Electronics factories lacquer finished circuit boards to keep out damp. Hand spraying is uneven and fills the room with solvent fumes. Our customers build and sell complete board lines, and need an automatic conformal coating machine that stands in such a line and coats the whole upper face of each board. Batches change several times a shift, the lacquer dries in air, and an operator must see the work and reach it for cleaning.

The maker is a medium-sized machine builder. It turns, mills, grinds, prints, cuts and folds sheet, welds and paints. It buys castings, forgings, mouldings, extrusions, rubber, gears, drives and electronics nearby.

| Subject | Target or limit |
|---|---|
| Boards | 50 to 400 mm wide, up to 3 kg with carrier; parts up to 80 mm high above and below; 5 mm free along both edges |
| Coating a 400 mm board | line speed of 1 m/min or more |
| Passing boards through uncoated | 4 m/min or more |
| Neighbours in the line | IPC-SMEMA-9851 signals and lead-in; boards handed over 900 to 920 mm above the floor |
| Overall size | 2,000 long, 1,200 deep, 1,900 mm high |
| Mass | 400 kg at most; rolled into place |
| Applicator | up to 2 kg; coating at up to 4 bar, its air at 3 bar |
| Supply | 220 V single phase, 900 W; shop air at 5 bar |
| Fumes | 8 m³/min into a 150 mm duct; no coating unless air flows |
| Coating on board | 8 L or more; a leak of the largest vessel stays in the machine |
| Pauses | one hour without clogging |
| Volume | 120 a year |
| Cost to build | about 7,000 euros |

The designer's answer:

## What the numbers ask for

The widest board and the slowest permitted line set the coating rate: 400 mm × 1 m/min. The tallest parts set the free space, 80 mm on both sides of the board. Solvent sets the rest: extraction, a dry place for the electrics, and an applicator that can wait an hour.

## Coating a board that keeps moving

| Option | At 400 mm width | Verdict |
|---|---|---|
| Fixed row of spray valves | 10 valves at a 40 mm swath, each to clean | too costly |
| Stopped board, head moving in X and Y | second driven axis, stopper, longer booth | too costly |
| Moving board, one valve crossing it | one driven axis | chosen |

The valve lays a zigzag. At the edges every second pass must meet, so with a 40 mm swath the board may advance 20 mm a pass. The needle shuts 22 mm inside each edge. A pass takes (400 − 44) / 400 mm/s = 0.89 s, plus 0.1 s to turn. That gives 20 mm/s, or 1.2 m/min. The swath is an assumption to be tested.

## Carrying boards by 5 mm of edge

A belt would lie under the board and collect lacquer. Two stainless chains with extended pins carry only the edges. The pins reach 7 mm inward, of which a guide lip takes 2. Bevelled end caps give a 3.2 mm lead-in.

The gearmotor turns at 1,400 / 36 = 39 rpm. With 20 teeth of 6.35 mm the chain runs at 4.9 m/min. Four 3 kg boards and both chains, at a friction of 0.3, need 39 N × 20.3 mm = 0.8 N m; the motor gives 6. A hexagon shaft drives both chains, and the rear sprocket slides along it when the width changes.

The rear rail rides on two 20 mm guides. With about 70 N on each and 537 mm between blocks, a guide sags 0.14 mm. A belt links two Tr16 × 4 screws, turned by one handwheel. A motor would be quicker, but the cost aim decides for the hand: the full range takes 87.5 turns. The screws lock themselves.

## The crossing axis

The carriage runs on a 15 mm profile rail, driven by a 16 mm ball screw of 20 mm lead. A cover keeps most of the mist off, though a 7 mm slot for the carriage stays open along each side; the thrust bearings are sealed.

| Axis | Needed | Available |
|---|---|---|
| Traverse | 6 kg × 8 m/s² = 48 N to turn the head round, and about as much for screw and rotor | 2π × 1.27 N m × 0.9 / 0.02 m = 359 N |
| Lift | 2.3 kg with the slide's table and valve plate = 23 N | 173 mm² × 0.5 MPa = 86 N |
| Needle, to open | spring, 55 to 66 N | 247 mm² × 0.5 MPa = 124 N |
| Needle, to stay shut | 6.3 mm² × 4 bar = 2.5 N | 55 N of spring |

The 6 kg and the share of screw and rotor are estimates. At 800 mm/s the screw turns at 2,400 rpm. With a 13 mm root and 740 mm between bearings, it whirls near 2,800 even if both bearings let it tilt.

The module hangs on a bridge with an 80 × 50 × 3 beam. Under 140 N in mid-span the beam sags about 0.01 mm. The posts stand on an 8 mm platform that also carries the rails.

## Waiting without clogging

A second servo could set any nozzle height, but spraying and dipping need only two places. A 100 mm air slide gives both, and a rod lock holds it when the air is vented. Three rows of holes set the tip 108, 98 or 88 mm above a 1.6 mm board. When idle, the tip hangs at least 8 mm below the overflow ledge of a solvent cup. A three-way valve lets solvent or coating through, never both.

## Solvent and switchgear apart

Tanks and solenoid valves stand in the front lower bay, drives' controls and switchgear in the rear one. A welded partition with edge seals and pierced grommets divides them. The fan draws through a 0.135 m² pad, which 9 m³/min crosses at 1.1 m/s. A pressure switch proves suction for 60 s before spraying is allowed.

Air can drive all 10 L out of a leaking tank. A spill tray of 600 × 270 × 80 mm would have only 7.3 L free round the vessels; one of 640 × 270 × 100 mm takes 10.2 L. Lifted over its rim, the tank still passes 17 mm under the cross member.

Emergency stop, front door and hood lid act on a two-channel safety relay. It cuts the drives, shuts the needle and vents the tanks; the fan runs on. Leads and tubes to the head lie in an energy chain on the beam. Servo power and encoder have separate leads.

The infeed hood's mouth is only 632 mm from the nozzle, within an arm's 850 mm, and the neighbouring machine can be rolled away. Two folded sheets, welded to the hood, therefore make a tunnel 320 mm long. It ends 952 mm from the nozzle and 852 mm from the outermost tube on the head; the rails reach 41 mm past it for the hand-over.

## Making 120 a year

At this volume moulds and pressed panels would not pay. Extrusion dies do: the rails alone take 3.6 m a machine, about 430 m a year.

| Pieces | Material | Process |
|---|---|---|
| Frame, bridge | S235 tube and plate | saw, laser, weld, paint |
| Panels, doors, hoods | DC01 sheet | laser, fold, paint |
| Trays, tank hoops, fingers | 304 | laser, fold |
| Rails, module body and cover | 6063-T6 | extrude, saw, drill; module parts anodised |
| Bearing blocks, carriage | 6061-T6 | mill; paired seats in one set-up |
| Head plate | 6061-T6 | laser, drill |
| Wet valve parts | 303, 304, 420 | turn, mill; needle hardened and ground |
| Drive shaft | 303 hexagon bar | saw |
| Rail caps | acetal | saw, drill |

Folded parts keep to straight bends and tube needs only holes, so a new size costs no die, at most a drilling jig. Motors, screws, guides, chains, bearings, tanks, fan and switches are bought.

## Putting it together, and getting back in

The frame is welded and painted, then takes casters and feet. Electrics, bridge, width blocks and complete rails follow. The module is built on the bench, its end blocks dowelled after alignment, and shimmed onto the bridge. Head, doors, tanks, hoods and roof come last.

In service the filter pad and drip tray draw out through the front door. The tanks fill in place and lift out of low hoops.

## Check against the brief

None of the changes required below before release is in the model yet: it still has the undrained booth, the outfeed mouth without a tunnel, the short outfeed rails, the 150 kg casters and the unassessed electrics.

| Target | Verdict |
|---|---|
| Board width | met: 50 to 400 mm |
| Board mass | met: 0.8 of 6 N m with four 3 kg boards |
| 80 mm parts | met: 88 mm below, at the stop collars' screws; 88 mm above at the lowest nozzle setting |
| 1 m/min coating | to be tested: 1.2 with a 40 mm swath |
| 4 m/min passing | met: 4.9 |
| Hand-over | met: 900 to 930 mm; lead-in 3.2 mm; signals provided |
| Size | met: 1,803 × 1,086 × 1,720 mm, raised fully on its feet |
| Mass | met by estimate: 296 kg. Rolling is not secured: where an uneven floor frees one caster, two on a diagonal carry nearly all, 148 of their 150 kg each with the mass central, and 200 at the 400 kg allowed. Casters of a higher rating must be fitted before release |
| Applicator | met: 2 kg lifted with 86 N; tanks rated for 5 bar |
| 900 W | to be measured: ratings of 400 + 40 + 110 + 120 = 670 W, before losses |
| 8 m³/min | to be tested with a used pad; fan rated 9 |
| 8 L of coating | met: 10 L |
| Leak held | missed in the booth: the tray's free 10.2 L take the 10 L that air can drive through a leak or a burst line above it, but the platform has neither rim nor drain. Before release a line that bursts in the booth must drain into the tray |
| One-hour pause | to be tested |
| Seeing and reaching the work | met at the nozzle: a 400 × 460 mm window in a door 497 mm wide; the rear rail's far side is at most 705 mm from the front, and for shorter arms it winds forward to 355 mm |
| Cost | not costed: parts and hours have yet to be priced against the 7,000 euros, before release; served by one servo, hand width setting, an air lift and untooled sheet |

Other weak spots:
- The outfeed mouth is only 764 mm from the nozzle, within an arm's 850 mm. The neighbouring machine can be rolled away, so before release this mouth too needs a fixed tunnel that keeps the whole moving head out of reach and leaves room for the hand-over; the outfeed rails, which end 791 mm from the nozzle, must grow with it, within the 2,000 mm allowed. The longer chains would meet the shaft guard's shelf on their way down to the drive, so their return has to be laid out anew.
- Changing from the narrowest to the widest board by hand is slow. With several batches a shift, the buyer must still be asked whether 87.5 turns are acceptable; if not, the width screws need a motor.
- The solenoids in the tank bay, and the servo, lamps and sensors in the booth, are not specified for explosive vapour. They rely on the extraction, so before release the zones must be assessed, and whatever lies in one exchanged for a type approved for it or moved out.

design.py (build123d, millimetres) builds the pieces and their assembly, and ends with product, the parts list, where each made piece names the folder of its shop programs. Its other words: bodies: what moves as one, the first standing still; joins: how the copies of a body hold; joints: a tree, each at 0 in the pose drawn; stops: copies that meet at the end of a range; loops: pins that close a linkage; couples: gears, screws, belts and cables; springs: their two ends; cables: drawn only; order: each copy with the way it comes from, and how far; show: about six seconds of the product at work; yearly: how many are made in a year; spec: the ratings, loads, sizes and flows of such a product; drives: what moves each axis; tools: tool points with their payload; tolerances: datums, sizes and fits that matter, by piece. Part 1 of 7:

FILE: design.py
"""XN400-F inline conformal coating machine. Boards run along +x, the front face lies at y = 0."""
import math
from functools import cache

from build123d import *


UP, DOWN, FRONT, BACK, LEFT, RIGHT = (0, 0, 1), (0, 0, -1), (0, -1, 0), (0, 1, 0), (-1, 0, 0), (1, 0, 0)
ABOVE, BELOW = (Align.CENTER, Align.CENTER, Align.MIN), (Align.CENTER, Align.CENTER, Align.MAX)
BOTH = (-1, 1)
PITCH = {2.5: 0.45, 3: 0.5, 4: 0.7, 5: 0.8, 6: 1, 8: 1.25, 12: 1.75, 16: 2}  # ISO 261 coarse
CLEAR = {3: 3.4, 4: 4.5, 5: 5.5, 6: 6.6, 8: 9}  # ISO 273 medium
CLINCH_HOLE = {4: 5.4, 5: 6.4}
RIVET_HOLE, RIVET_L, RIVET_GRIP = {4: 6.1, 5: 7.1}, {4: 10.5, 5: 11.5}, 4.5  # flush rivet nuts, for every screw that goes into a tube

# ---------------------------------------------------------------- cabinet
WIDTH, ROOF_Z, SEAM_Z, BASE_Z = 800, 1450, 745, 110
DEPTH = 1000
SIDE_X, MID_Y = WIDTH / 2, DEPTH / 2
SHEET, THICK_SHEET, BEND_R, GAP = 1.5, 2, 1.5, 2
SETBACK = SHEET + BEND_R  # from the outside of a flange to the start of its bend
POST = 50
MEMBER, CROSS_MEMBER, TUBE_WALL, TUBE_R, VENT_D = 40, 25, 3, 4, 6
POST_X, BAY = SIDE_X - POST / 2, WIDTH - 2 * POST
MEMBER_X = SIDE_X - SHEET - MEMBER / 2
CEILING_Z = ROOF_Z - THICK_SHEET
PLATFORM_T, PLATFORM_EDGE = 8, 25
DECK_Z, FLOOR_Z = SEAM_Z + PLATFORM_T, BASE_Z + MEMBER + THICK_SHEET
BOTTOM_ROW, SEAM_ROW, SILL_ROW, TOP_ROW = BASE_Z + MEMBER / 2, SEAM_Z - MEMBER / 2, DECK_Z + MEMBER / 2, CEILING_Z - MEMBER / 2
COLUMN_W = 250
COLUMN_DEPTH = 120
COLUMN_X, COLUMN_EDGE = -SIDE_X + COLUMN_W / 2, -SIDE_X + COLUMN_W
LONG_SPAN, SHORT_SPAN = DEPTH - 2 * POST, DEPTH - POST - COLUMN_DEPTH
SHORT_Y = COLUMN_DEPTH + SHORT_SPAN / 2
LONG_SCREWS, SHORT_SCREWS, REAR_SCREWS = (-400, 0, 400), (-365, 0, 365), (-300, 0, 300)  # along a member, from its middle
PANEL_FLANGE = 15
HEADER_Y = COLUMN_DEPTH - MEMBER / 2
HEADER_SPAN = MEMBER_X - MEMBER / 2 - COLUMN_EDGE
HEADER_X = COLUMN_EDGE + HEADER_SPAN / 2
FOOT_PLATE, FOOT_X, FOOT_Y, FOOT_D, FOOT_LIFT = (260, 110, 12), 364, 30, 120, 32
CASTER_X, CASTER_Y, CASTER_STEM, WHEEL_D, CASTER_TRAIL, CASTER_SWIVEL = 215, 58, 12, 75, 30, 16
UNDERSIDE_Z = BASE_Z - FOOT_PLATE[2]
PARTITION_Y, BACKPLATE, BACKPLATE_Z, BACKPLATE_BOLTS, BACKPLATE_STAND = 740, (640, 500), 430, (600, 460), 12
BACKPLATE_Y = PARTITION_Y + SHEET + BACKPLATE_STAND + THICK_SHEET
GROMMET_HOLE, FRAME_EARTH, PANEL_EARTH, ROOF_EARTH, DOOR_EARTH, LUG_T = 50, (-350, 300), (790, 400), (-300, 935), (290, 300), 0.8
TANK_EARTH = (-10, 330)  # x, z on the partition's front
PARTITION_GAP, EDGE_SEAL, EDGE_SQUEEZE = 1.5, (8, 4.5), 0.3  # a rubber channel closes the gap to each side panel
PARTITION_WAYS = [(-362, 640), (362, 640)]  # x, z
PLATFORM_WAYS = [(-260, 82), (330, 180), (130, 900), (-300, 880)]  # column, head tubes, servo, roof
VENT_SLOT, VENT_ROWS, VENT_YS = (110, 6), range(200, 330, 16), (450, 850)  # tank bay, electrics bay

# ---------------------------------------------------------------- doors
DOOR_FLANGE, STOP_PLATE = 20, (25, 60, 3)
LOWER_DOOR_W, LOWER_DOOR_Z0, LOWER_DOOR_Z1 = 692, 112, 742
LOWER_DOOR_Z = (LOWER_DOOR_Z0 + LOWER_DOOR_Z1) / 2
PIVOT_X, PIVOT_Y, PIVOT_D, LOWER_DOOR_SWING = -336, 10, 8, 114
LATCH_X, LATCH_Z, LATCH = 297, 428, (26, 88)
LATCH_CUTOUT, LATCH_SPINDLE = (22, 84), -22
DOOR_X, DOOR_W, DOOR_Z0 = (COLUMN_EDGE + BAY / 2) / 2, 497, SEAM_Z + GAP
DOOR_Z, DOOR_H = (DOOR_Z0 + ROOF_Z) / 2, ROOF_Z - DOOR_Z0
DOOR_TOP_LEG, DOOR_SWING = 69, 80
WINDOW, WINDOW_R, WINDOW_Z = (400, 460), 50, 1070
GLASS_T, GLASS_LAP, GASKET_T, WINDOW_BUSH, GLASS_BUFFER = 5, 10, 2, 8.4, (8, 12, 8)  # gaskets squeezed 15 %
BUSH_U, BUSH_V = (size / 2 + GLASS_LAP + GLASS_BUFFER[1] / 2 for size in WINDOW)  # rubber sleeves on the bushes locate the glass
WINDOW_SCREWS = [*[(s * BUSH_U, v) for s in BOTH for v in (-160, 0, 160)], *[(u, s * BUSH_V) for s in BOTH for u in (-100, 100)]]
HANDLE_Z, HANDLE_L, HANDLE_D, HANDLE_OUT, HANDLE_END, HANDLE_BOLTS = 797, 410, 30, 36, 66, 370
HINGE_W, HINGE_LEAF, HINGE_R, HINGE_HOLES, HINGE_REACH, HINGE_T = 60, 26, 4.5, 36, 18, 3
DOOR_HINGES, DOOR_AXIS = (-205, 205), (HEADER_Y - MEMBER / 2 - HINGE_R, ROOF_Z - SHEET - HINGE_R)
STRUT_FOOT, STRUT_EYE, STRUT_INSET, STRUT_LUG_T = (32, 1000), (68, 1325), 17.5, 6  # y, z: 6 past centre when shut
STRUT_PAD, STRUT_EYE_W = (22, 60, 10), 14.8
STRUT_LENGTH = math.dist(STRUT_FOOT, STRUT_EYE)
DOOR_SWITCH_Z, DOOR_SWITCH_HOLES, DOOR_STOP_Z = 870, 22, 790

# ---------------------------------------------------------------- operator panel
SWITCH_HOLE = 22.3  # IEC 60947-5-1, 22 mm
STOP_Z, BUTTON_PITCH, BUTTON_ROWS = 1362, 80, (879, 827)
SCREEN, SCREEN_CUTOUT, SCREEN_DROP = (200, 146), (192, 138), 11  # 7-inch panel
SCREEN_RECESS, SCREEN_RECESS_Z, SCREEN_TILT, SCREEN_DEPTH = (204, 178), 1181, 10, 29
AIR_RECESS, AIR_RECESS_Z, AIR_DEPTH, GAUGE_RISE, KNOB_DROP, GAUGE_CUTOUT = (152, 120), 983, 28, 10, 34, 31
COLUMN_BACK_SCREWS = [(x, z) for x in (-SIDE_X + 36, COLUMN_EDGE - 12) for z in (820, 1100, 1380)]

# ---------------------------------------------------------------- hoods, roof and left wall
HOOD_FRONT, HOOD_DEPTH, HOOD_FLANGE = 130, 720, 22
HOOD_Y = HOOD_FRONT + HOOD_DEPTH / 2
OUTFEED = dict(reach=413, bottom=829, top=1137, run=45, rise=45)
INFEED = dict(reach=183, bottom=808, top=1115, run=62, rise=84)
HOOD_SCREW_ZS, HOOD_SCREW_INSET, HOOD_STAY = (865, 1090), 13, (30, 8)
TUNNEL_Y, TUNNEL_Z, MOUTH_W, MOUTH_TOP = (165, 815), (809, 1080), 500, 1000  # 90 clear above and below the board
INFEED_TUNNEL = (320, 523, 195)  # long, wide, high; keeps all that moves on the head beyond an arm's 850
LID_X, LID_W, LID_L, LID_HINGES, LID_SWING = 450, 270, 600, (-260, 260), 95
LID_HANDLE_X, LID_HANDLE_Y, LID_HANDLE_L, LID_HANDLE_H = 610, 275, 110, 40
LID_MAGNET_X, LID_SWITCH_X, LID_SWITCH_Y = 712, 736, 300
DRAIN_X, DRAIN_Y = -545, 156
COLLAR_AT, DUCT_D, COLLAR_H, COLLAR_BOLTS = (100, 300), 150, 44, 130
PLENUM, PLENUM_AT, PLENUM_LEDGE, PAD_T = (320, 470, 60), (40, 435), 10, 15  # beside the energy chain; 0.135 m2 of pad: 1.1 m/s at 9 m3/min
PLENUM_TAP, THROAT_TAP = (COLLAR_AT[1], 1430), (55, 35)  # the airflow switch's tube: y, z in the plenum's right wall; its bend from the collar's axis, and its open end over the roof
FAN_AT, FAN_R, FAN_L, FAN_SPIGOT, FAN_BOLTS = (-277, 700, 1575), 102, 160, 40, (150, 100)
DUCT_WAY = [(100, 300, 1496), (74, 302, 1560), (0, 310, 1587), (-80, 330, 1568), (-170, 385, 1541), (-247, 470, 1553), (-277, 578, 1575)]
BEACON_AT, BEACON_TOP, BEACON_D, BEACON_LENS = (243, 160), 1690, 46, 122
ROOF_GLAND_AT, LAMP_AT, LAMP_BOLTS = (-335, 790), (-175, 500), 380
GUN_AT, GUN_CLIP_Z = (-424, 45, 1250), 1315
COIL_X, COIL_Y, COIL_R, COIL_TOP, COIL_BOTTOM, COIL_TURNS, HOSE_D = -452, 62, 30, 1165, 590, 18, 8
GUN_PORT, AIR_PORT = (80, 545), (80, 462)  # y, z on the left wall
MOTOR_GLANDS = [(170, 655), (205, 668), (240, 682), (225, 632)]  # y, z on the right wall
MAINS_GLAND, MAIN_SWITCH, LINE_SOCKETS = (850, 400), (850, 600), [(820, 490), (880, 490)]  # y, z on the right wall
PLUG_AT = (SIDE_X + 60, DEPTH - 30, 15)

# ---------------------------------------------------------------- conveyor
TRANSFER_Z, TRACK_Z, TRACK_H, TRACK_W = 900, 880, 50, 30
FRONT_EDGE_Y, BOARD_W, BOARD_PLAY, BOARD_RANGE = 270, 100, 0.7, (50, 400)
GUIDE_LIP, CHAIN_PLAY, BOARD_EDGE = 2, 0.3, 5  # a lip inside the chain guides both chain and board; IPC-SMEMA-9851 edge
REAR_EDGE_Y = FRONT_EDGE_Y + BOARD_W + BOARD_PLAY + 2 * GUIDE_LIP
TRACK_TIP, TRACK_JOINT = -944, -661
TRACK_END, IDLER_SETBACK = 840, 25  # out through the hood, to meet the next machine
CHAIN_ROOM, TRACK_WEB, TRACK_LIP, SLOT_ROWS, SLOT_MOUTH, SLOT_LIP = 8, 10, 2.5, (-15, 15), 5.4, 2.5
SPLICE, SPLICE_TAPER, SPLICE_SCREWS = (92, 48, 8), (3, 13), (-36, -23, 23, 36)
NUT_BAR, CLAMP_SCREWS = (9, 5), (-15, 15)
CHAIN_PITCH, CHAIN_H, CHAIN_PLATE, CHAIN_INNER, CHAIN_PIN, PIN_REACH = 6.35, 6, 1.5, 3.2, 2.3, GUIDE_LIP + BOARD_EDGE  # ANSI 25
CHAIN_W, CHAIN_Z = 2 * CHAIN_PLATE + CHAIN_INNER, TRANSFER_Z - CHAIN_PIN / 2
PIN_END = 0.85  # ANSI 25: a riveted pin stands out of its outer plate
TEETH, TOOTH_T, TOOTH_SEAT, TOOTH_FLANK, SPROCKET_OD = 20, 2.8, 1.7, 30, 44
SHOULDER_R, TOOTH_CHAMFER = 16.5, (0.8, 3.2)  # ANSI B29.1: shoulders of 33.07 at most
IDLER_RIM = 1
PITCH_R = CHAIN_PITCH / 2 / math.sin(math.pi / TEETH)
RETURN_Z = CHAIN_Z - 2 * PITCH_R
DRIVE_AT, SHAFT_AF, SHAFT_Y = (585, 802), 12, (150, 730)  # x, z
INFEED_IDLER, OUTFEED_IDLER = (TRACK_TIP + IDLER_SETBACK, CHAIN_Z - PITCH_R), (TRACK_END - IDLER_SETBACK, CHAIN_Z - PITCH_R)
TENSION_IDLER = (DRIVE_AT[0] - 2 * PITCH_R, RETURN_Z - PITCH_R)
STRIP, STRIP_T, STRIP_TOP, STRIP_SCREW_DROP = 10, 2, CHAIN_Z - CHAIN_H / 2, 6
UPPER_STRIP = dict(x=-52, length=1682, screws=(-780, -260, 260, 780))
LOWER_STRIP = dict(x=-190, length=1400, screws=(-675, -225, 225, 675))
DRIVE_PLATE, DRIVE_PLATE_FOOT, MOTOR_BOLTS, KEEPER_R = (110, 12), 768, (60, 44), 19.5
SPROCKET_BEARING, BEARING_PRESS = (20, 32, 7), 0.01  # 6804; k5 journals and N7 seats
GEARMOTOR = (177, 88, 90)
MOTOR_PILOT = (29, 2.5)
PHOTOCELL_X, PHOTOCELL_HOLES = -920, 25
WORK_CELL_X, EXIT_CELL_X = -130, 730  # on the front track
CAP_T, CAP_LEAD, CAP_SCREWS = 6, 28, (-9, 9)  # IPC-SMEMA-9851: a lead-in of 3 or more, at 30 degrees or less
FINGER_INSET, FINGER_DROP, FINGER_RELIEF, FINGER_REACH = 6, 0.4, 23.5, 16
GUARD_Y, GUARD_REACH, GUARD_Z, GUARD_SCREWS = (222, 800), 240, 760, [(330, 685), (730, 685)]
GUARD_RAMP, GUARD_WALL, GUARD_FRONT, GUARD_MOUNT_Y = (75, 40), 66, 42, 262  # ramp: length, slope
GUARD_SHELF, GUARD_EAR, GUARD_EAR_Z, GUARD_EAR_HOLE = 110, 22, 840, 6  # two ears hang the shelf on the hood's end, in holes that take up the bends
GUARD_EAR_YS = (GUARD_Y[0] - BEND_R - SETBACK - GUARD_EAR / 2, GUARD_Y[1] + BEND_R + SETBACK + GUARD_EAR / 2)

# ---------------------------------------------------------------- width adjustment
STATIONS, SCREW_U, GUIDE_U, WIDTH_Z = (-250, 250), -70, 25, 794  # screw and guide, from the station
BLOCK_ENDS, BLOCK_T, BLOCK_NECK, BLOCK_BOLTS = (SCREW_U - 25, GUIDE_U + 25), 20, 50, (-82, 38)
WELL, WELL_AT = (100, 100, 20), (STATIONS[1] + SCREW_U, 160)  # leaves 25 for fingers all round the crank, ISO 13854
GUIDE_D, WIDTH_SCREW_D, WIDTH_LEAD, WIDTH_BEARING = 20, 16, 4, (12, 28, 8)  # Tr16 x 4 in 6001
BUSHING_D, BUSHING_L, BUSHING_FLANGE, BUSHING_PCD = 32, 80, 8, 43  # LMK20LUU
WIDTH_NUT_D, WIDTH_NUT_BOLTS, WIDTH_NUT_FLANGE = 26, 36, 6
FIXED_BLOCK_Y, MOVING_BLOCK_Y = FRONT_EDGE_Y - TRACK_W, REAR_EDGE_Y + TRACK_W
WIDTH_TRAVEL = (BOARD_RANGE[0] - BOARD_W, BOARD_RANGE[1] - BOARD_W)
END_BLOCK_Y = MOVING_BLOCK_Y + WIDTH_TRAVEL[1] + BUSHING_L - BUSHING_FLANGE
WIDTH_SPAN = END_BLOCK_Y - FIXED_BLOCK_Y
PULLEY_D, BELT_W, BELT_T, BELT_TAKE_UP = 31, 10, 1.5, 4  # T5, 20 teeth; the left station slides in slots to tension the belt
TRAY, TRAY_AT = (270, 530, 18), (-5, 505)
SPLASH, SPLASH_AT, SPLASH_Z0, SPLASH_LEGS, SPLASH_LEG_W, SPLASH_T = (520, 198), (0, 835), 882, (-160, 160), 100, 3

# ---------------------------------------------------------------- traverse
NOZZLE_X, NOZZLE_Y, NOZZLE_Z = 49, 320, 1010
PARK_Y, STROKE, LIFT, NEEDLE_LIFT = 210, 500, 100, 2
CUP, CUP_EARS, CUP_Z0 = (48, 54, 64), (96, 50, 8), 856
CUP_WELL, CUP_LEDGE, CUP_DRAIN, DRAIN_OFFSET, WASTE_WAY = (24, 38), (44, 2), 7, 18, (146, 262)  # the well overflows to the drain
MODULE_X, MODULE_Z, MODULE_W = 198, 1274, 80
MODULE_BASE, MODULE_WALL, MODULE_WALL_H, SCREW_H, COVER_H, COVER_T = 10, 5, 75, 55, 85, 2  # heights over the module's base
CARRIAGE_L, CARRIAGE_W, WING_W, WING_H, CARRIAGE_TOP, CHANNEL_H = 136, 60, 108, 76, 91, 81
RAIL, RAIL_PITCH, RAIL_HOLES, GUIDE_BLOCK_H, GUIDE_BLOCKS, GUIDE_BOLTS = 15, 60, 12, 24, (-32, 32), (38, 30)  # size 15 profile rail
BALL_SCREW_D, BALL_LEAD, BALL_NUT_D, BALL_NUT_L, BALL_NUT_PCD, BALL_NUT_FLANGE = 16, 20, 28, 45, 38, 10
OVERRUN, LIMIT_TRIP, BUFFER = 12, 2, (20, 28, 30)  # past the stroke, to the buffers and to the limit sensors
TAIL_BLOCK_T, MOTOR_BLOCK_L, HEAD_SHIFT, RETAINER, RETAINER_PCD = 20, 76, 24, (46, 4), 37  # the head sits behind the middle of the carriage
CARRIAGE_Y, FRONT_STOP_Y = NOZZLE_Y - HEAD_SHIFT, PARK_Y - HEAD_SHIFT
TAIL_Y = FRONT_STOP_Y - OVERRUN - CARRIAGE_L / 2 - BALL_NUT_FLANGE - BUFFER[2]
THRUST_Y = FRONT_STOP_Y + STROKE + OVERRUN + CARRIAGE_L / 2 + BUFFER[2] + RETAINER[1]
MODULE_Y0, MODULE_Y1 = TAIL_Y - TAIL_BLOCK_T, THRUST_Y + MOTOR_BLOCK_L
MODULE_Y, MODULE_L, RAIL_Y = (MODULE_Y0 + MODULE_Y1) / 2, MODULE_Y1 - MODULE_Y0, FRONT_STOP_Y + STROKE / 2
TAIL_BEARING, THRUST_BEARING, THRUST_SPACER = (10, 26, 8), (12, 28, 8), (12.1, 17, 10)  # 6000; two 7001
TAIL_END, TAIL_CLIP, TAIL_INSET, TAIL_PLUG_T = 11, (9.6, 1.1), 6, 2  # BF12: 10 x 11, with a DIN 471 groove
THRUST_END, THRUST_THREAD, COUPLING_END = 39, 14, 15  # BK12: 12 x 39, the last 14 of it M12 x 1, then 10 x 15
TAIL_FLOAT, THRUST_NIP = 1, 0.1  # the tail bearing slides in its seat; the thrust pair stands proud, so that its retainer clamps it
THRUST_FACE_Y = THRUST_Y - THRUST_NIP
SCREW_SPAN = THRUST_FACE_Y - THRUST_SPACER[2] - TAIL_Y + TAIL_INSET
SERVO_FLANGE, SERVO_PILOT, SERVO_PCD, SERVO_SHAFT = 60, 50, 70, 14  # 60 mm servo flange
TAIL_SCREWS = [(s * 26, TAIL_Y - TAIL_BLOCK_T / 2) for s in BOTH]
MOTOR_BLOCK_SCREWS = [(s * 26, THRUST_Y + y) for s in BOTH for y in (12, 42)]
COVER_SCREWS = [(s * 26, y) for s in BOTH for y in (TAIL_Y - TAIL_BLOCK_T / 2, THRUST_Y + 12)]
MODULE_BOLTS = [(s * 29, y) for s in BOTH for y in (190, 460, 730)]
DOWEL, DOWEL_FIT, SHIM = (6, 14), 0.01, (20, 25, 1)
RAIL_DOWELS = [(-(RAIL + DOWEL[0]) / 2, y) for y in (RAIL_Y - 300, RAIL_Y, RAIL_Y + 300)]  # the rail lies against them
TAIL_DOWELS, MOTOR_BLOCK_DOWELS = [(s * 13, TAIL_Y - TAIL_BLOCK_T / 2) for s in BOTH], [(-13, THRUST_Y + 12), (13, THRUST_Y + 42)]
FLAG_W, FLAG_SHIFT = 20, -40
LIMIT_LEAD = FLAG_W / 2 + LIMIT_TRIP
SENSOR_YS, SENSOR_H = [FRONT_STOP_Y + FLAG_SHIFT + v for v in (-LIMIT_LEAD, 30, STROKE + LIMIT_LEAD)], 52  # front limit, home, rear limit
UV_LAMP_Y, UV_LAMP_H, UV_LAMP_BOLTS = 400, 55, 380
HEAD_BOLTS, HEAD_PLATE, HEAD_PLATE_Z0 = (98, 56), (80, 8), 1034
SLIDE, SLIDE_Z0, SLIDE_BOLTS, TABLE_T = (22, 44, 135), 1030, (28, 100), 8
VALVE_PLATE, VALVE_PLATE_Z, VALVE_PLATE_BOLTS, TABLE_BOLTS_Z = (44, 116, 8), 1102, (28, 56), 1122
VALVE_DROPS = (0, 10, 20)  # three rows of holes set the spraying height
BRIDGE_X, BRIDGE_YS, BEAM, SEAT_T, BRIDGE_FOOT, BRIDGE_BOLTS = 282, (95, 905), (50, 80), 8, (96, 8), 72
BRIDGE_TOP = MODULE_Z + BEAM[1] / 2
BEAM_X, BEAM_L = MODULE_X + SHIM[2] + SEAT_T + BEAM[0] / 2, BRIDGE_YS[1] - BRIDGE_YS[0] + POST
BAFFLE, BAFFLE_X, BAFFLE_Z, BAFFLE_SCREWS = (80, 274), 261, 996, (-100, 60)
CARRIER_R, CARRIER_Y, CARRIER_SLACK = 28, PARK_Y + STROKE / 2, 90  # a 30 x 10 energy chain lies on the beam, fixed at mid stroke
CARRIER_END, CARRIER_WAY, CARRIER_BOLTS, CARRIER_PITCH = (40, 40, 15), (30, 2.5), (-6, 10), 5  # way: wide, floor

# ---------------------------------------------------------------- spray valve: heights over the nozzle's tip
VALVE = (24, 32)
BODY_Z, CYLINDER_Z, COVER_Z, VALVE_TOP, ADJUSTER_TOP = 44, 90, 132, 140, 184
ATOMISER_PORT, FLUID_PORT, PILOT_PORT, MOUNT_Z, TIE_Y, MOUNT_Y = 56, 72, 99, 64, 12.5, 11
NEEDLE_D, NEEDLE_STEM, PISTON_D, PISTON_Z, PISTON_T = 3, (1.5, 12), 18, 106, 8
ORIFICE_D, SEAT_Z, SEAT_TIP, SEAT_WAY, SEAT_TOP, CAP_MOUTH, CAP_BORE = 1, 1.5, 4, 2.5, 9, 4.8, 8.5  # the needle shuts at the tip, so that nothing drips
NEEDLE_THREAD, NEEDLE_RELIEF = (2.5, 0.45), (1.8, 1.5)  # the piston is drawn up against the shoulder below it
FLUID_TUBE, FLUID_TUBE_Z, TUBE_PILOT, TUBE_THREAD = (7.5, 4), (6, 68), (6.5, 2.5), (6, 0.5)
GLAND_BUSH, GLAND_Z, PACKING_NUT_L, SEAL_SEAT = (7, 3), 79, 4.8, (5.6, 2)  # O-rings squeezed 13 %
SPIGOT_D, SPIGOT_Z = 10, (87, 92)  # a bush centres the cylinder on the body
TUBE_NOSE, TUBE_SEAL, TUBE_SQUEEZE, TUBE_KNURL_Z = (5.3, 2), (4.2, 5.4, 1), 0.2, 10  # with its shoulder home, the tube's nose squeezes a flat seal against the body
SPRING_D, SPRING_WIRE, SPRING_FREE, SPRING_COILS = 13, 1.4, 28, 4.5

# ---------------------------------------------------------------- lower bays
TANKS = {"coating": dict(x=-140, d=240, h=300), "solvent": dict(x=115, d=130, h=220)}
BUND, BUND_Y = (640, 270, 100), 195  # holds 10.2 L round the vessels, just inside the door
BUND_Z, BUND_WALL_Y = FLOOR_Z + SHEET, BUND_Y + BUND[1] / 2 - SHEET
BOTTLE, BOTTLE_AT = (100, 200), (240, 130)
STRAP_W, STRAP_RISE, STRAP_FOOT, STRAP_PLAY, TANK_STANDOFF = 25, 60, 20, 1, 10
MANIFOLD_AT, MANIFOLD_BOLTS, FILTER_AT, FILTER_BOLTS = (190, 600), 100, (-310, 560), 40  # x, z on the partition
DUMP_AT = (-215, 560)
FLUSH_AT, FLUSH_BOLTS, FLUSH_DROP, FLUSH_PORT = (270, 160, 600), 30, 22, (25, 20)  # port: from the valve's middle, from its bracket
FLUSH_BRACKET = (56, 180, 5)
DIN_Z, DIN_L, DIN_SCREWS = 580, 600, (-280, 0, 280)  # EN 60715 rail, 35 x 7.5
DIN_UNITS = {"Breaker": (270, 36, 85, 70), "Contactor": (215, 45, 80, 85), "Safety relay": (165, 23, 100, 110),
             "Power supply": (110, 40, 125, 110), "Line relays": (67, 30, 80, 75), "Controller": (-20, 130, 90, 80), "Terminal strip": (-200, 150, 50, 45)}  # x, wide, high, deep
WALL_UNITS = {"Servo drive": (240, 45, 160, 150), "Speed controller": (140, 60, 100, 90), "Airflow switch": (-160, 60, 70, 45), "Earth bar": (-240, 12, 110, 12)}
WALL_UNIT_Z = 350
PCB, PCB_AT, PCB_HOLES, PCB_STAND = (100, 70, 1.6), (-50, 350), (90, 60), 10
PCB_TERMINALS = {"J1": (32, 26), "J2": (-16, 26), "J3": (-27, -26), "J4": (-2, -26), "J5": (24, -26)}  # supply, inputs, solenoids, beacon, white lamp


# ================================================================ features
def facing(at, way, along=None):
    """A place whose z points along way. On a wall, y points up."""
    return Location(Plane(at, x_dir=along or (Vector(UP).cross(Vector(way)) if not way[2] else RIGHT), z_dir=way))


def corners(a, b):
    return [(i * a / 2, j * b / 2) for i in BOTH for j in BOTH]


def polar(r, angle):
    return r * math.cos(math.radians(angle)), r * math.sin(math.radians(angle))


def block(x, y, z, mode=Mode.ADD):
    """A box between two values on each axis."""
    with Locations((sum(x) / 2, sum(y) / 2, sum(z) / 2)):
        Box(abs(x[1] - x[0]), abs(y[1] - y[0]), abs(z[1] - z[0]), mode=mode)


def about(size, middle=0):
    return middle - size / 2, middle + size / 2


def boss(places, way, d, length):
    with Locations(*[facing(p, way) for p in places]):
        Cylinder(d / 2, length, align=ABOVE)


def holes(places, way, d, depth):
    """Holes into the face that looks along way."""
    with Locations(*[facing(p, way) for p in places]):
        Cylinder(d / 2, depth, align=BELOW, mode=Mode.SUBTRACT)


def tapped(places, way, d, depth, pitch=None):
    """Blind threads, with the tap drill three pitches deeper."""
    pitch = pitch or PITCH[d]
    holes(places, way, d, depth)
    holes(places, way, round(d - pitch, 1), depth + 3 * pitch)


def turned(outline):
    """Revolves a half section of (radius, z) corners about z."""
    revolve(Face(Wire.make_polygon([(r, 0, z) for r, z in outline])), Axis.Z)


def hexagon(af, z0, z1, mode=Mode.ADD):
    extrude(Face(Wire.make_polygon([(*polar(af / math.sqrt(3), 60 * k), z0) for k in range(6)])), z1 - z0, dir=UP, mode=mode)


def rounded(w, h, r):
    with BuildSketch(mode=Mode.PRIVATE) as outline:
        RectangleRounded(w, h, r)
    return outline.sketch


def slot(travel, d):
    with BuildSketch(mode=Mode.PRIVATE) as outline:
        SlotCenterToCenter(travel, d)
    return outline.sketch


def box_tube(plane, w, h, length):
    with BuildSketch(plane, mode=Mode.PRIVATE) as section:
        RectangleRounded(w, h, TUBE_R)
        RectangleRounded(w - 2 * TUBE_WALL, h - 2 * TUBE_WALL, TUBE_R - TUBE_WALL, mode=Mode.SUBTRACT)
    extrude(section.sketch, length / 2, both=True)


def rim(x, y, out):
    """The place on a sheet's show face where a bend starts; out points off the sheet."""
    return Plane((x, y, 0), x_dir=(out[1], -out[0], 0), z_dir=UP)


def fold(start, width, leg, angle=90, t=SHEET, r=BEND_R):
    """A bend and its flange. A positive angle folds away from the show face. leg: the straight length, or the plane that it reaches.
    Gives the place at the flange's far edge, for the next fold."""
    outline = lambda *points: Face(Wire.make_polygon(points))
    pivot = Axis(start.from_local_coords((0, 0, -t - r if angle > 0 else r)), start.x_dir * (-1 if angle > 0 else 1))
    revolve(outline(*[start.from_local_coords((s * width / 2, 0, z)) for s, z in ((-1, 0), (1, 0), (1, -t), (-1, -t))]), pivot, abs(angle))
    turn = lambda v: v.rotate(Axis((0, 0, 0), pivot.direction), abs(angle))
    flat = Plane(pivot.position + turn(start.origin - pivot.position), x_dir=start.x_dir, z_dir=turn(start.z_dir))
    a, b = (flat.from_local_coords((s * width / 2, 0, 0)) for s in BOTH)
    la, lb = ((leg.origin - p).dot(leg.z_dir) / flat.y_dir.dot(leg.z_dir) if isinstance(leg, Plane) else leg for p in (a, b))
    extrude(outline(a, b, b + flat.y_dir * lb, a + flat.y_dir * la), t, dir=-flat.z_dir)
    return Plane(flat.origin + flat.y_dir * la, x_dir=flat.x_dir, z_dir=flat.z_dir)


def on_face(points, z=0):
    return [(u, v, z) for u, v in points]


# ================================================================ frame
def make_lower_post():
    with BuildPart() as post:
        box_tube(Plane.XY, POST, POST, SEAM_Z - BASE_Z)
    return post.part


UPPER_POST_Z = (SEAM_Z + CEILING_Z) / 2


def make_upper_post():
    with BuildPart() as post:
        box_tube(Plane.XY, POST, POST, CEILING_Z - SEAM_Z)
    return post.part


def make_door_post():
    with BuildPart() as post:
        add(make_upper_post())
        holes([(-POST / 2, 10, z - UPPER_POST_Z) for z in about(DOOR_SWITCH_HOLES, DOOR_SWITCH_Z)], LEFT, RIVET_HOLE[4], TUBE_WALL)
    return post.part


def make_column_post():
    with BuildPart() as post:
        add(make_upper_post())
        holes([(x + POST_X, POST / 2, z - UPPER_POST_Z) for x, z in COLUMN_BACK_SCREWS[:3]], BACK, RIVET_HOLE[4], TUBE_WALL)
    return post.part


def member(length, screws, roof=False):
    """A tube along y, with rivet nuts for a panel on its +x face, and for the roof on top."""
    with BuildPart() as tube:
        box_tube(Plane.XZ, MEMBER, MEMBER, length)
        holes([(MEMBER / 2, y, 0) for y in screws], RIGHT, RIVET_HOLE[5], TUBE_WALL)
        if roof:
            holes([(0, y, MEMBER / 2) for y in screws], UP, RIVET_HOLE[5], TUBE_WALL)
    return tube.part


def make_side_member():
    return member(LONG_SPAN, LONG_SCREWS)


def make_right_roof_member():
    return member(LONG_SPAN, LONG_SCREWS, roof=True)


def make_left_sill():
    return member(SHORT_SPAN, SHORT_SCREWS)


def make_left_roof_member():
    return member(SHORT_SPAN, SHORT_SCREWS, roof=True)


def make_rear_sill():
    return member(BAY, REAR_SCREWS)


def make_rear_roof_member():
    return member(BAY, REAR_SCREWS, roof=True)


def make_cross_member():
    with BuildPart() as tube:
        box_tube(Plane.YZ, CROSS_MEMBER, MEMBER, BAY)
        holes([(0, CROSS_MEMBER / 2, 0)], BACK, VENT_D, TUBE_WALL)
    return tube.part


HEADER_SCREWS = [(x, HEADER_Y) for x in about(400, DOOR_X)]
DOOR_HINGE_XS = [DOOR_X + u + v for u in DOOR_HINGES for v in about(HINGE_HOLES)]


def make_header():
    with BuildPart() as tube:
        box_tube(Plane.YZ, MEMBER, MEMBER, HEADER_SPAN)
        holes([(x - HEADER_X, -MEMBER / 2, DOOR_AXIS[1] - HINGE_REACH - TOP_ROW) for x in DOOR_HINGE_XS], FRONT, RIVET_HOLE[4], TUBE_WALL)
        holes([(x - HEADER_X, 0, MEMBER / 2) for x, y in HEADER_SCREWS], UP, RIVET_HOLE[5], TUBE_WALL)
    return tube.part


HOOD_STAY_Z = (SILL_ROW + TOP_ROW) / 2


def make_hood_stay():
    """Stands between sill and roof member, behind a side panel, and takes a hood's screws"""
    w, t = HOOD_STAY
    with BuildPart() as stay:
        Box(w, TOP_ROW - SILL_ROW - MEMBER, t, align=BELOW)
        holes([(0, z - HOOD_STAY_Z, 0) for z in HOOD_SCREW_ZS], UP, CLEAR[5], t)
    return stay.part


def make_strut_pad():
    """Welded on beside the door; takes the pin of a gas strut's foot"""
    with BuildPart() as pad:
        with BuildSketch():
            RectangleRounded(*STRUT_PAD[:2], 3)
        extrude(amount=-STRUT_PAD[2])
        holes([(0, 0, 0)], UP, 6, STRUT_PAD[2])
    return pad.part


def make_foot_plate():
    """Origin at the cabinet's corner, half way through the plate. The foot's stud is jammed in it by a lock nut."""
    length, width, t = FOOT_PLATE
    with BuildPart() as plate:
        with BuildSketch():
            with Locations((length / 2, width / 2)):
                RectangleRounded(length, width, TUBE_R)
        extrude(amount=t / 2, both=True)
        holes([(SIDE_X - FOOT_X, FOOT_Y, t / 2)], UP, 16, t)
        holes([(SIDE_X - CASTER_X, CASTER_Y, t / 2)], UP, CASTER_STEM, t)
        holes([(SIDE_X + PIVOT_X, PIVOT_Y, t / 2)], UP, 6, t)
    return plate.part


def deck_outline():
    """What lies between the skins, notched for the four posts."""
    with BuildSketch(mode=Mode.PRIVATE) as outline:
        Rectangle(WIDTH - 2 * GAP, DEPTH - 2 * PLATFORM_EDGE)
        with Locations(*corners(WIDTH - POST, DEPTH - POST)):
            Rectangle(POST + 1, POST + 1, mode=Mode.SUBTRACT)
    return outline.sketch


BRIDGE_SCREWS = [(BRIDGE_X + u, y + v) for y in BRIDGE_YS for u, v in corners(BRIDGE_BOLTS, BRIDGE_BOLTS)]
BLOCK_SCREWS = [(x + u, y) for y in (FIXED_BLOCK_Y - BLOCK_T / 2, END_BLOCK_Y + BLOCK_T / 2) for x in STATIONS for u in BLOCK_BOLTS]
TRAY_STOPS = [*[(x, TRAY_AT[1]) for x in about(TRAY[0] + 11, TRAY_AT[0])], *[(TRAY_AT[0], y) for y in about(TRAY[1] + 11, TRAY_AT[1])]]
SPLASH_FIXINGS = [(SPLASH_AT[0] + u, SPLASH_AT[1] + 20) for u in SPLASH_LEGS]


def make_platform():
    """The one-piece plate that all motion parts stand on. Its two ears carry the lower doors' top pivots."""
    local = lambda points: [(x, y - MID_Y, 0) for x, y in points]
    pivots = [(PIVOT_X, PIVOT_Y), (-PIVOT_X, DEPTH - PIVOT_Y)]
    with BuildPart() as plate:
        with BuildSketch():
            add(deck_outline())
            with Locations(*[(s * PIVOT_X, s * (17.5 - MID_Y)) for s in BOTH]):
                RectangleRounded(24, 30, 4)
            with Locations((-POST_X, COLUMN_DEPTH - POST / 2 - MID_Y)):
                Rectangle(POST + 1, POST + 1, mode=Mode.SUBTRACT)
            with Locations(*local(PLATFORM_WAYS)):
                Circle(GROMMET_HOLE / 2, mode=Mode.SUBTRACT)
            with Locations(*local([WELL_AT])):
                RectangleRounded(*[size - 2 * SHEET for size in WELL[:2]], 4, mode=Mode.SUBTRACT)
            with Locations(*local([p for p in BLOCK_SCREWS if p[0] < 0])):
                SlotCenterToCenter(BELT_TAKE_UP, CLEAR[8], mode=Mode.SUBTRACT)
        extrude(amount=-PLATFORM_T)
        holes(local([p for p in BLOCK_SCREWS if p[0] > 0]), UP, CLEAR[8], PLATFORM_T)
        holes(local(BRIDGE_SCREWS), UP, 8, PLATFORM_T)
        holes(local(pivots), UP, 6, PLATFORM_T)
        holes(local([WASTE_WAY]), UP, 16, PLATFORM_T)
        holes(local(TRAY_STOPS + SPLASH_FIXINGS), UP, 5, PLATFORM_T)
    return plate.part


def make_floor():
    with BuildPart() as floor:
        extrude(deck_outline(), -THICK_SHEET)
    return floor.part


def make_flush_bracket():
    """Hangs under the platform, near the door. Origin on the flush valve"""
    w, h, t = FLUSH_BRACKET
    with BuildPart() as bracket:
        with BuildSketch():
            with Locations((0, SEAM_Z - FLUSH_AT[2])):
                RectangleRounded(w, h, 3, align=(Align.CENTER, Align.MAX))
        extrude(amount=-t)
        holes([(u, -FLUSH_DROP, 0) for u in about(FLUSH_BOLTS)], UP, 5, t)
    return bracket.part


PARTITION_Z = (FLOOR_Z + SEAM_Z) / 2
PARTITION_NUTS = [*[(x, MANIFOLD_AT[1]) for x in about(MANIFOLD_BOLTS, MANIFOLD_AT[0])], *[(x, z + 40) for middle, z in (FILTER_AT, DUMP_AT) for x in about(FILTER_BOLTS, middle)]]
PARTITION_X, EDGE_SEAL_Z = SIDE_X - SHEET - PARTITION_GAP, (FLOOR_Z + SETBACK, SEAM_Z - MEMBER)


def make_partition():
    """Seals the tanks off from the electrics; welded along the floor, the platform and both members. Seen from the front"""
    h, narrow = SEAM_Z - FLOOR_Z, 2 * (MEMBER_X - MEMBER / 2)
    local = lambda points: [(x, z - PARTITION_Z, 0) for x, z in points]
    with BuildPart() as wall:
        block(about(narrow), about(h - 2 * SETBACK), (-SHEET, 0))
        block(about(2 * PARTITION_X), [z - PARTITION_Z for z in EDGE_SEAL_Z], (-SHEET, 0))
        for s, width in ((-1, 2 * PARTITION_X), (1, narrow)):
            fold(rim(0, s * (h / 2 - SETBACK), (0, s)), width, DOOR_FLANGE - SETBACK)
        holes(local(PARTITION_WAYS), UP, GROMMET_HOLE, SHEET)
        holes(local(PARTITION_NUTS), UP, CLINCH_HOLE[5], SHEET)
    return wall.part


def make_stop_plate():
    """What a door or lid shuts against, and a latch's cam catches behind"""
    with BuildPart() as plate:
        with BuildSketch():
            RectangleRounded(*STOP_PLATE[:2], 1.5)
        extrude(amount=-STOP_PLATE[2])
    return plate.part


# ================================================================ panels: each is drawn as seen from outside, its show face at z = 0
def panel(width, z0, z1, rows, screws, ways=(), bores=(), slots=()):
    """A screwed panel with a stiffening flange on each upright edge. Heights are the machine's; the origin is the panel's middle.
    ways: (u, z, wide, high); bores: (u, z, d); slots: (u, z)."""
    mid = (z0 + z1) / 2
    with BuildPart() as skin:
        with BuildSketch():
            Rectangle(width - 2 * SETBACK, z1 - z0)
            for u, z, w, h in ways:
                with Locations((u, z - mid)):
                    RectangleRounded(w, h, 10, mode=Mode.SUBTRACT)
            for u, z, d in [*bores, *[(u, z, CLEAR[5]) for u in screws for z in rows]]:
                with Locations((u, z - mid)):
                    Circle(d / 2, mode=Mode.SUBTRACT)
            for u, z in slots:
                with Locations((u, z - mid)):
                    SlotOverall(*VENT_SLOT, mode=Mode.SUBTRACT)
        extrude(amount=-SHEET)
        for s in BOTH:
            fold(rim(s * (width / 2 - SETBACK), sum(rows) / 2 - mid, (s, 0)), rows[1] - rows[0] - MEMBER - 10, PANEL_FLANGE - SETBACK)
    return skin.part


LOWER_PANEL, UPPER_PANEL = (BASE_Z, SEAM_Z - 1), (SEAM_Z + 1, CEILING_Z)
HOOD_SCREW_YS = about(HOOD_DEPTH - 2 * HOOD_SCREW_INSET, HOOD_Y)


def make_lower_right_panel():
    bores = [*[(y, z, 16.3) for y, z in [*MOTOR_GLANDS, MAINS_GLAND]], *[(y, z, SWITCH_HOLE) for y, z in [MAIN_SWITCH, *LINE_SOCKETS]],
             *[(y, z, CLINCH_HOLE[5]) for y, z in GUARD_SCREWS]]
    return panel(LONG_SPAN - 2 * GAP, *LOWER_PANEL, (BOTTOM_ROW, SEAM_ROW), LONG_SCREWS,
                 bores=[(y - MID_Y, z, d) for y, z, d in bores], slots=[(y - MID_Y, z) for y in VENT_YS for z in VENT_ROWS])


def make_lower_left_panel():
    return panel(LONG_SPAN - 2 * GAP, *LOWER_PANEL, (BOTTOM_ROW, SEAM_ROW), LONG_SCREWS,
                 bores=[(MID_Y - y, z, 16.3) for y, z in (GUN_PORT, AIR_PORT)],
                 slots=[(MID_Y - y, z + rise) for y, rise in ((VENT_YS[0], 0), (VENT_YS[1], 0), (VENT_YS[1], 330)) for z in VENT_ROWS])


def upper_panel(span, middle, side, screws):
    tunnel = (side * (sum(TUNNEL_Y) / 2 - middle), sum(TUNNEL_Z) / 2, TUNNEL_Y[1] - TUNNEL_Y[0], TUNNEL_Z[1] - TUNNEL_Z[0])
    return panel(span - 2 * GAP, *UPPER_PANEL, (SILL_ROW, TOP_ROW), screws, ways=[tunnel], bores=[(side * (y - middle), z, CLEAR[5]) for y in HOOD_SCREW_YS for z in HOOD_SCREW_ZS])


def make_upper_right_panel():
    return upper_panel(LONG_SPAN, MID_Y, 1, LONG_SCREWS)


def make_upper_left_panel():
    return upper_panel(SHORT_SPAN, SHORT_Y, -1, SHORT_SCREWS)


def make_rear_panel():
    return panel(BAY - 2 * GAP, *UPPER_PANEL, (SILL_ROW, TOP_ROW), REAR_SCREWS)


REAR_MEMBER_Y = DEPTH - SHEET - MEMBER / 2
ROOF_SCREWS = [*[(MEMBER_X, MID_Y + v) for v in LONG_SCREWS], *[(-MEMBER_X, SHORT_Y + v) for v in SHORT_SCREWS], *[(u, REAR_MEMBER_Y) for u in REAR_SCREWS], *HEADER_SCREWS]
COLLAR_SCREWS = [(COLLAR_AT[0] + u, COLLAR_AT[1] + v) for u, v in corners(COLLAR_BOLTS, COLLAR_BOLTS)]
PLENUM_SCREWS = [(PLENUM_AT[0] + u, PLENUM_AT[1] + v) for u, v in corners(PLENUM[0] - 80, PLENUM[1] - 80) if u < 0 or v > 0]
FAN_SCREWS = [(FAN_AT[0] + u, FAN_AT[1] + v) for u, v in corners(FAN_BOLTS[0] - 20, FAN_BOLTS[1])]
LAMP_SCREWS = [(LAMP_AT[0], y) for y in about(LAMP_BOLTS, LAMP_AT[1])]


def make_roof():
    local = lambda points: [(x, y - MID_Y, 0) for x, y in points]
    with BuildPart() as roof:
        with BuildSketch():
            RectangleRounded(WIDTH, DEPTH, TUBE_R)
            with Locations((DOOR_X, -MID_Y)):
                Rectangle(BAY / 2 - COLUMN_EDGE, 2 * HEADER_Y - MEMBER, mode=Mode.SUBTRACT)
        extrude(amount=-THICK_SHEET)
        holes(local([COLLAR_AT]), UP, DUCT_D - 4, THICK_SHEET)
        holes(local([BEACON_AT, ROOF_GLAND_AT]), UP, 16.3, THICK_SHEET)
        holes(local(ROOF_SCREWS + COLLAR_SCREWS + PLENUM_SCREWS + LAMP_SCREWS + FAN_SCREWS), UP, CLEAR[5], THICK_SHEET)
    return roof.part


def make_collar():
    with BuildPart() as collar:
        with BuildSketch():
            Circle(DUCT_D / 2)
            Circle(DUCT_D / 2 - SHEET, mode=Mode.SUBTRACT)
        extrude(amount=COLLAR_H)
    return collar.part


def make_collar_flange():
    with BuildPart() as flange:
        with BuildSketch():
            RectangleRounded(COLLAR_BOLTS + 30, COLLAR_BOLTS + 30, 12)
            Circle(DUCT_D / 2 - 2, mode=Mode.SUBTRACT)
        extrude(amount=-SHEET)
        holes(on_face(corners(COLLAR_BOLTS, COLLAR_BOLTS)), UP, CLEAR[5], SHEET)
    return flange.part


# ---------------------------------------------------------------- control column
COLUMN_Z = (DOOR_Z0 + CEILING_Z) / 2
BUTTONS = [(u, z) for z in BUTTON_ROWS for u in about(BUTTON_PITCH)]  # reset, start, mode, stop


def make_control_column():
    h, inner_h = CEILING_Z - DOOR_Z0, CEILING_Z - DECK_Z
    with BuildPart() as column:
        with BuildSketch():
            Rectangle(COLUMN_W - 2 * SETBACK, h)
            for size, z in ((SCREEN_RECESS, SCREEN_RECESS_Z), (AIR_RECESS, AIR_RECESS_Z)):
                with Locations((0, z - COLUMN_Z)):
                    RectangleRounded(*size, 2, mode=Mode.SUBTRACT)
            with Locations(*[(u, z - COLUMN_Z) for u, z in [*BUTTONS, (0, STOP_Z)]]):
                Circle(SWITCH_HOLE / 2, mode=Mode.SUBTRACT)
        extrude(amount=-SHEET)
        fold(rim(SETBACK - COLUMN_W / 2, 0, (-1, 0)), h, COLUMN_DEPTH - POST + 0.8 - SETBACK)
        inner_wall = fold(rim(COLUMN_W / 2 - SETBACK, (h - inner_h) / 2, (1, 0)), inner_h, COLUMN_DEPTH - 2 * SETBACK)
        fold(inner_wall, inner_h, HOOD_FLANGE - SETBACK)
        holes([(-COLUMN_W / 2, GUN_CLIP_Z - COLUMN_Z, -GUN_AT[1])], LEFT, CLINCH_HOLE[4], SHEET)
        holes([(x - COLUMN_X, z - COLUMN_Z, -COLUMN_DEPTH) for x, z in COLUMN_BACK_SCREWS[3:]], DOWN, CLINCH_HOLE[4], SHEET)
    return column.part


def recess_place(z, depth, tilt):
    return facing((COLUMN_X, depth, z - BEND_R * math.sin(math.radians(tilt))), FRONT) * Rot(-tilt, 0, 0)


def recess(size, depth, tilt):
    """A tray that is welded behind an opening of the column; its floor leans back by tilt."""
    w, h = size[0] - 2 * BEND_R, (size[1] - 2 * BEND_R) / math.cos(math.radians(tilt))
    skin = Plane(recess_place(0, depth, tilt).inverse() * facing((0, SHEET, 0), FRONT))
    block(about(w), about(h), (-SHEET, 0))
    for s in BOTH:
        fold(rim(s * w / 2, 0, (s, 0)), h, skin, -90)
        fold(rim(0, s * h / 2, (0, s)), w, skin, -90 - s * tilt)


def make_screen_recess():
    with BuildPart() as tray:
        recess(SCREEN_RECESS, SCREEN_DEPTH, SCREEN_TILT)
        block(about(SCREEN_CUTOUT[0]), about(SCREEN_CUTOUT[1], -SCREEN_DROP), (-SHEET, 0), Mode.SUBTRACT)
    return tray.part


def make_air_recess():
    with BuildPart() as tray:
        recess(AIR_RECESS, AIR_DEPTH, 0)
        for u in about(BUTTON_PITCH):
            block(about(GAUGE_CUTOUT, u), about(GAUGE_CUTOUT, GAUGE_RISE), (-SHEET, 0), Mode.SUBTRACT)
            holes([(u, -KNOB_DROP, 0)], UP, SWITCH_HOLE, SHEET)
    return tray.part


COLUMN_BACK = (-SIDE_X + 26, COLUMN_EDGE - 2, DECK_Z + 1, CEILING_Z - 1)
COLUMN_BACK_AT = (sum(COLUMN_BACK[:2]) / 2, COLUMN_DEPTH + SHEET, sum(COLUMN_BACK[2:]) / 2)


def make_column_back():
    x0, x1, z0, z1 = COLUMN_BACK
    with BuildPart() as cover:
        with BuildSketch():
            RectangleRounded(x1 - x0, z1 - z0, 2)
            with Locations(*[((x1 - x0) / 2, s * (z1 - z0) / 2) for s in BOTH]):
                Rectangle(2 * (MEMBER / 2 + 1 - MEMBER_X - x0), 2 * MEMBER, mode=Mode.SUBTRACT)  # round the sill and the roof member
        extrude(amount=-SHEET)
        holes([(COLUMN_BACK_AT[0] - x, z - COLUMN_BACK_AT[2], 0) for x, z in COLUMN_BACK_SCREWS], UP, CLEAR[4], SHEET)
    return cover.part


# ---------------------------------------------------------------- doors
def door_tray(w, h, top_leg=DOOR_FLANGE):
    block(about(w - 2 * SETBACK), about(h - 2 * SETBACK), (-SHEET, 0))
    for s in BOTH:
        fold(rim(s * (w / 2 - SETBACK), 0, (s, 0)), h - 2 * SETBACK, DOOR_FLANGE - SETBACK)
        fold(rim(0, s * (h / 2 - SETBACK), (0, s)), w - 2 * SETBACK, (top_leg if s > 0 else DOOR_FLANGE) - SETBACK)

def make_lower_door():
    h = LOWER_DOOR_Z1 - LOWER_DOOR_Z0
    with BuildPart() as door:
        door_tray(LOWER_DOOR_W, h)
        block(about(LATCH_CUTOUT[0], LATCH_X), about(LATCH_CUTOUT[1], LATCH_Z - LOWER_DOOR_Z), (-SHEET, 0), Mode.SUBTRACT)
        for s in BOTH:
            holes([(PIVOT_X, s * h / 2, -PIVOT_Y)], (0, s, 0), PIVOT_D + 0.2, SHEET)
    return door.part


def window_outline(lap):
    return rounded(WINDOW[0] + 2 * lap, WINDOW[1] + 2 * lap, WINDOW_R + lap)


def make_front_door():
    with BuildPart() as door:
        door_tray(DOOR_W, DOOR_H, DOOR_TOP_LEG)
        extrude(Pos(0, WINDOW_Z - DOOR_Z) * window_outline(0), -SHEET, mode=Mode.SUBTRACT)
        holes([(u, HANDLE_Z - DOOR_Z, 0) for u in about(HANDLE_BOLTS)], UP, CLEAR[6], SHEET)
        holes([(x - DOOR_X, DOOR_H / 2, HINGE_REACH - DOOR_AXIS[0]) for x in DOOR_HINGE_XS], BACK, CLEAR[4], SHEET)
    return door.part


def make_window_gasket():
    with BuildPart() as gasket:
        extrude(window_outline(GLASS_LAP), -GASKET_T)
        extrude(window_outline(1), -GASKET_T, mode=Mode.SUBTRACT)
    return gasket.part


def make_window_frame():
    with BuildPart() as frame:
        with BuildSketch():
            RectangleRounded(WINDOW[0] + 54, WINDOW[1] + 54, 30)
        extrude(amount=-SHEET)
        extrude(window_outline(1), -SHEET, mode=Mode.SUBTRACT)
        holes(on_face(WINDOW_SCREWS), UP, CLEAR[4], SHEET)
    return frame.part


def make_strut_lug():
    """A gusset that takes the strut's push straight up to the hinge. Origin at the eye; welded inside the door's side and top flanges"""
    front, top = 4 - STRUT_EYE[0], ROOF_Z - SHEET - STRUT_EYE[1]
    with BuildPart() as lug:
        with BuildSketch():
            Polygon((front, -25), (0, -10), (0, 10), (-4, top), (front, top), align=None)
            Circle(10)
        extrude(amount=STRUT_LUG_T / 2, both=True)
        holes([(0, 0, STRUT_LUG_T / 2)], UP, 6, STRUT_LUG_T)
    return lug.part


# ---------------------------------------------------------------- hoods
def hood_wall(hood, hand):
    """The front or rear wall of a hood; origin at its lower corner on the cabinet, hand: the way it reaches."""
    reach, h = hood["reach"], hood["top"] - hood["bottom"]
    with BuildPart() as wall:
        with BuildSketch() as outline:
            points = [(SETBACK, 0), (reach, 0), (reach, h - hood["rise"]), (reach - hood["run"], h), (SETBACK, h)]
            Polygon(*[(hand * u, v) for u, v in points][::hand], align=None)
            fillet([v for v in outline.vertices() if abs(v.X) > 2 * SETBACK and (v.Y > 0 or hood is INFEED)], SETBACK)
        extrude(amount=-SHEET)
        fold(rim(hand * SETBACK, h / 2, (-hand, 0)), h - 2 * SETBACK, HOOD_FLANGE - SETBACK)
        holes([(0, z - hood["bottom"], -HOOD_SCREW_INSET) for z in HOOD_SCREW_ZS], (-hand, 0, 0), CLINCH_HOLE[5], SHEET)
    return wall.part


def make_outfeed_front_wall():
    return hood_wall(OUTFEED, 1)


def make_outfeed_rear_wall():
    return hood_wall(OUTFEED, -1)


def make_infeed_front_wall():
    return hood_wall(INFEED, -1)


def make_infeed_rear_wall():
    return hood_wall(INFEED, 1)


def hood_wrap(hood, side):
    """End, slope and top of a hood, seen from outside its end; origin at the middle of its lower edge."""
    width, h, slope = HOOD_DEPTH - 2 * SHEET, hood["top"] - hood["bottom"], math.degrees(math.atan2(hood["run"], hood["rise"]))
    first, second = (SETBACK * math.tan(math.radians(a / 2)) for a in (slope, 90 - slope))
    block(about(width), (SETBACK if hood is INFEED else 0, h - hood["rise"] - first), (-SHEET, 0))
    sloped = fold(rim(0, h - hood["rise"] - first, (0, 1)), width, math.hypot(hood["run"], hood["rise"]) - first - second, slope)
    fold(sloped, width, hood["reach"] - hood["run"] - second, 90 - slope)
    if hood is INFEED:
        fold(rim(0, SETBACK, (0, -1)), width, hood["reach"] - SETBACK)
    middle = side * ((FRONT_EDGE_Y + BOARD_RANGE[1] / 2) - HOOD_Y)
    extrude(Pos(middle, 0) * rounded(MOUTH_W, 2 * (MOUTH_TOP - hood["bottom"]), 8), -SETBACK, mode=Mode.SUBTRACT)  # the mouth has no sill


LID_HINGE_YS = [v + w for v in LID_HINGES for w in about(HINGE_HOLES)]


def make_outfeed_wrap():
    h, inward = OUTFEED["top"] - OUTFEED["bottom"], lambda x: x - SIDE_X - OUTFEED["reach"]
    with BuildPart() as wrap:
        hood_wrap(OUTFEED, 1)
        block(about(LID_L + 3), (h - SHEET, h), (inward(LID_X - 1.5), inward(LID_X + LID_W + 1.5)), Mode.SUBTRACT)
        holes([(v, h, inward(LID_X - HINGE_REACH)) for v in LID_HINGE_YS], BACK, CLEAR[4], SHEET)
        holes([(y - HOOD_Y, GUARD_EAR_Z - OUTFEED["bottom"], 0) for y in GUARD_EAR_YS], UP, GUARD_EAR_HOLE, SHEET)
    return wrap.part
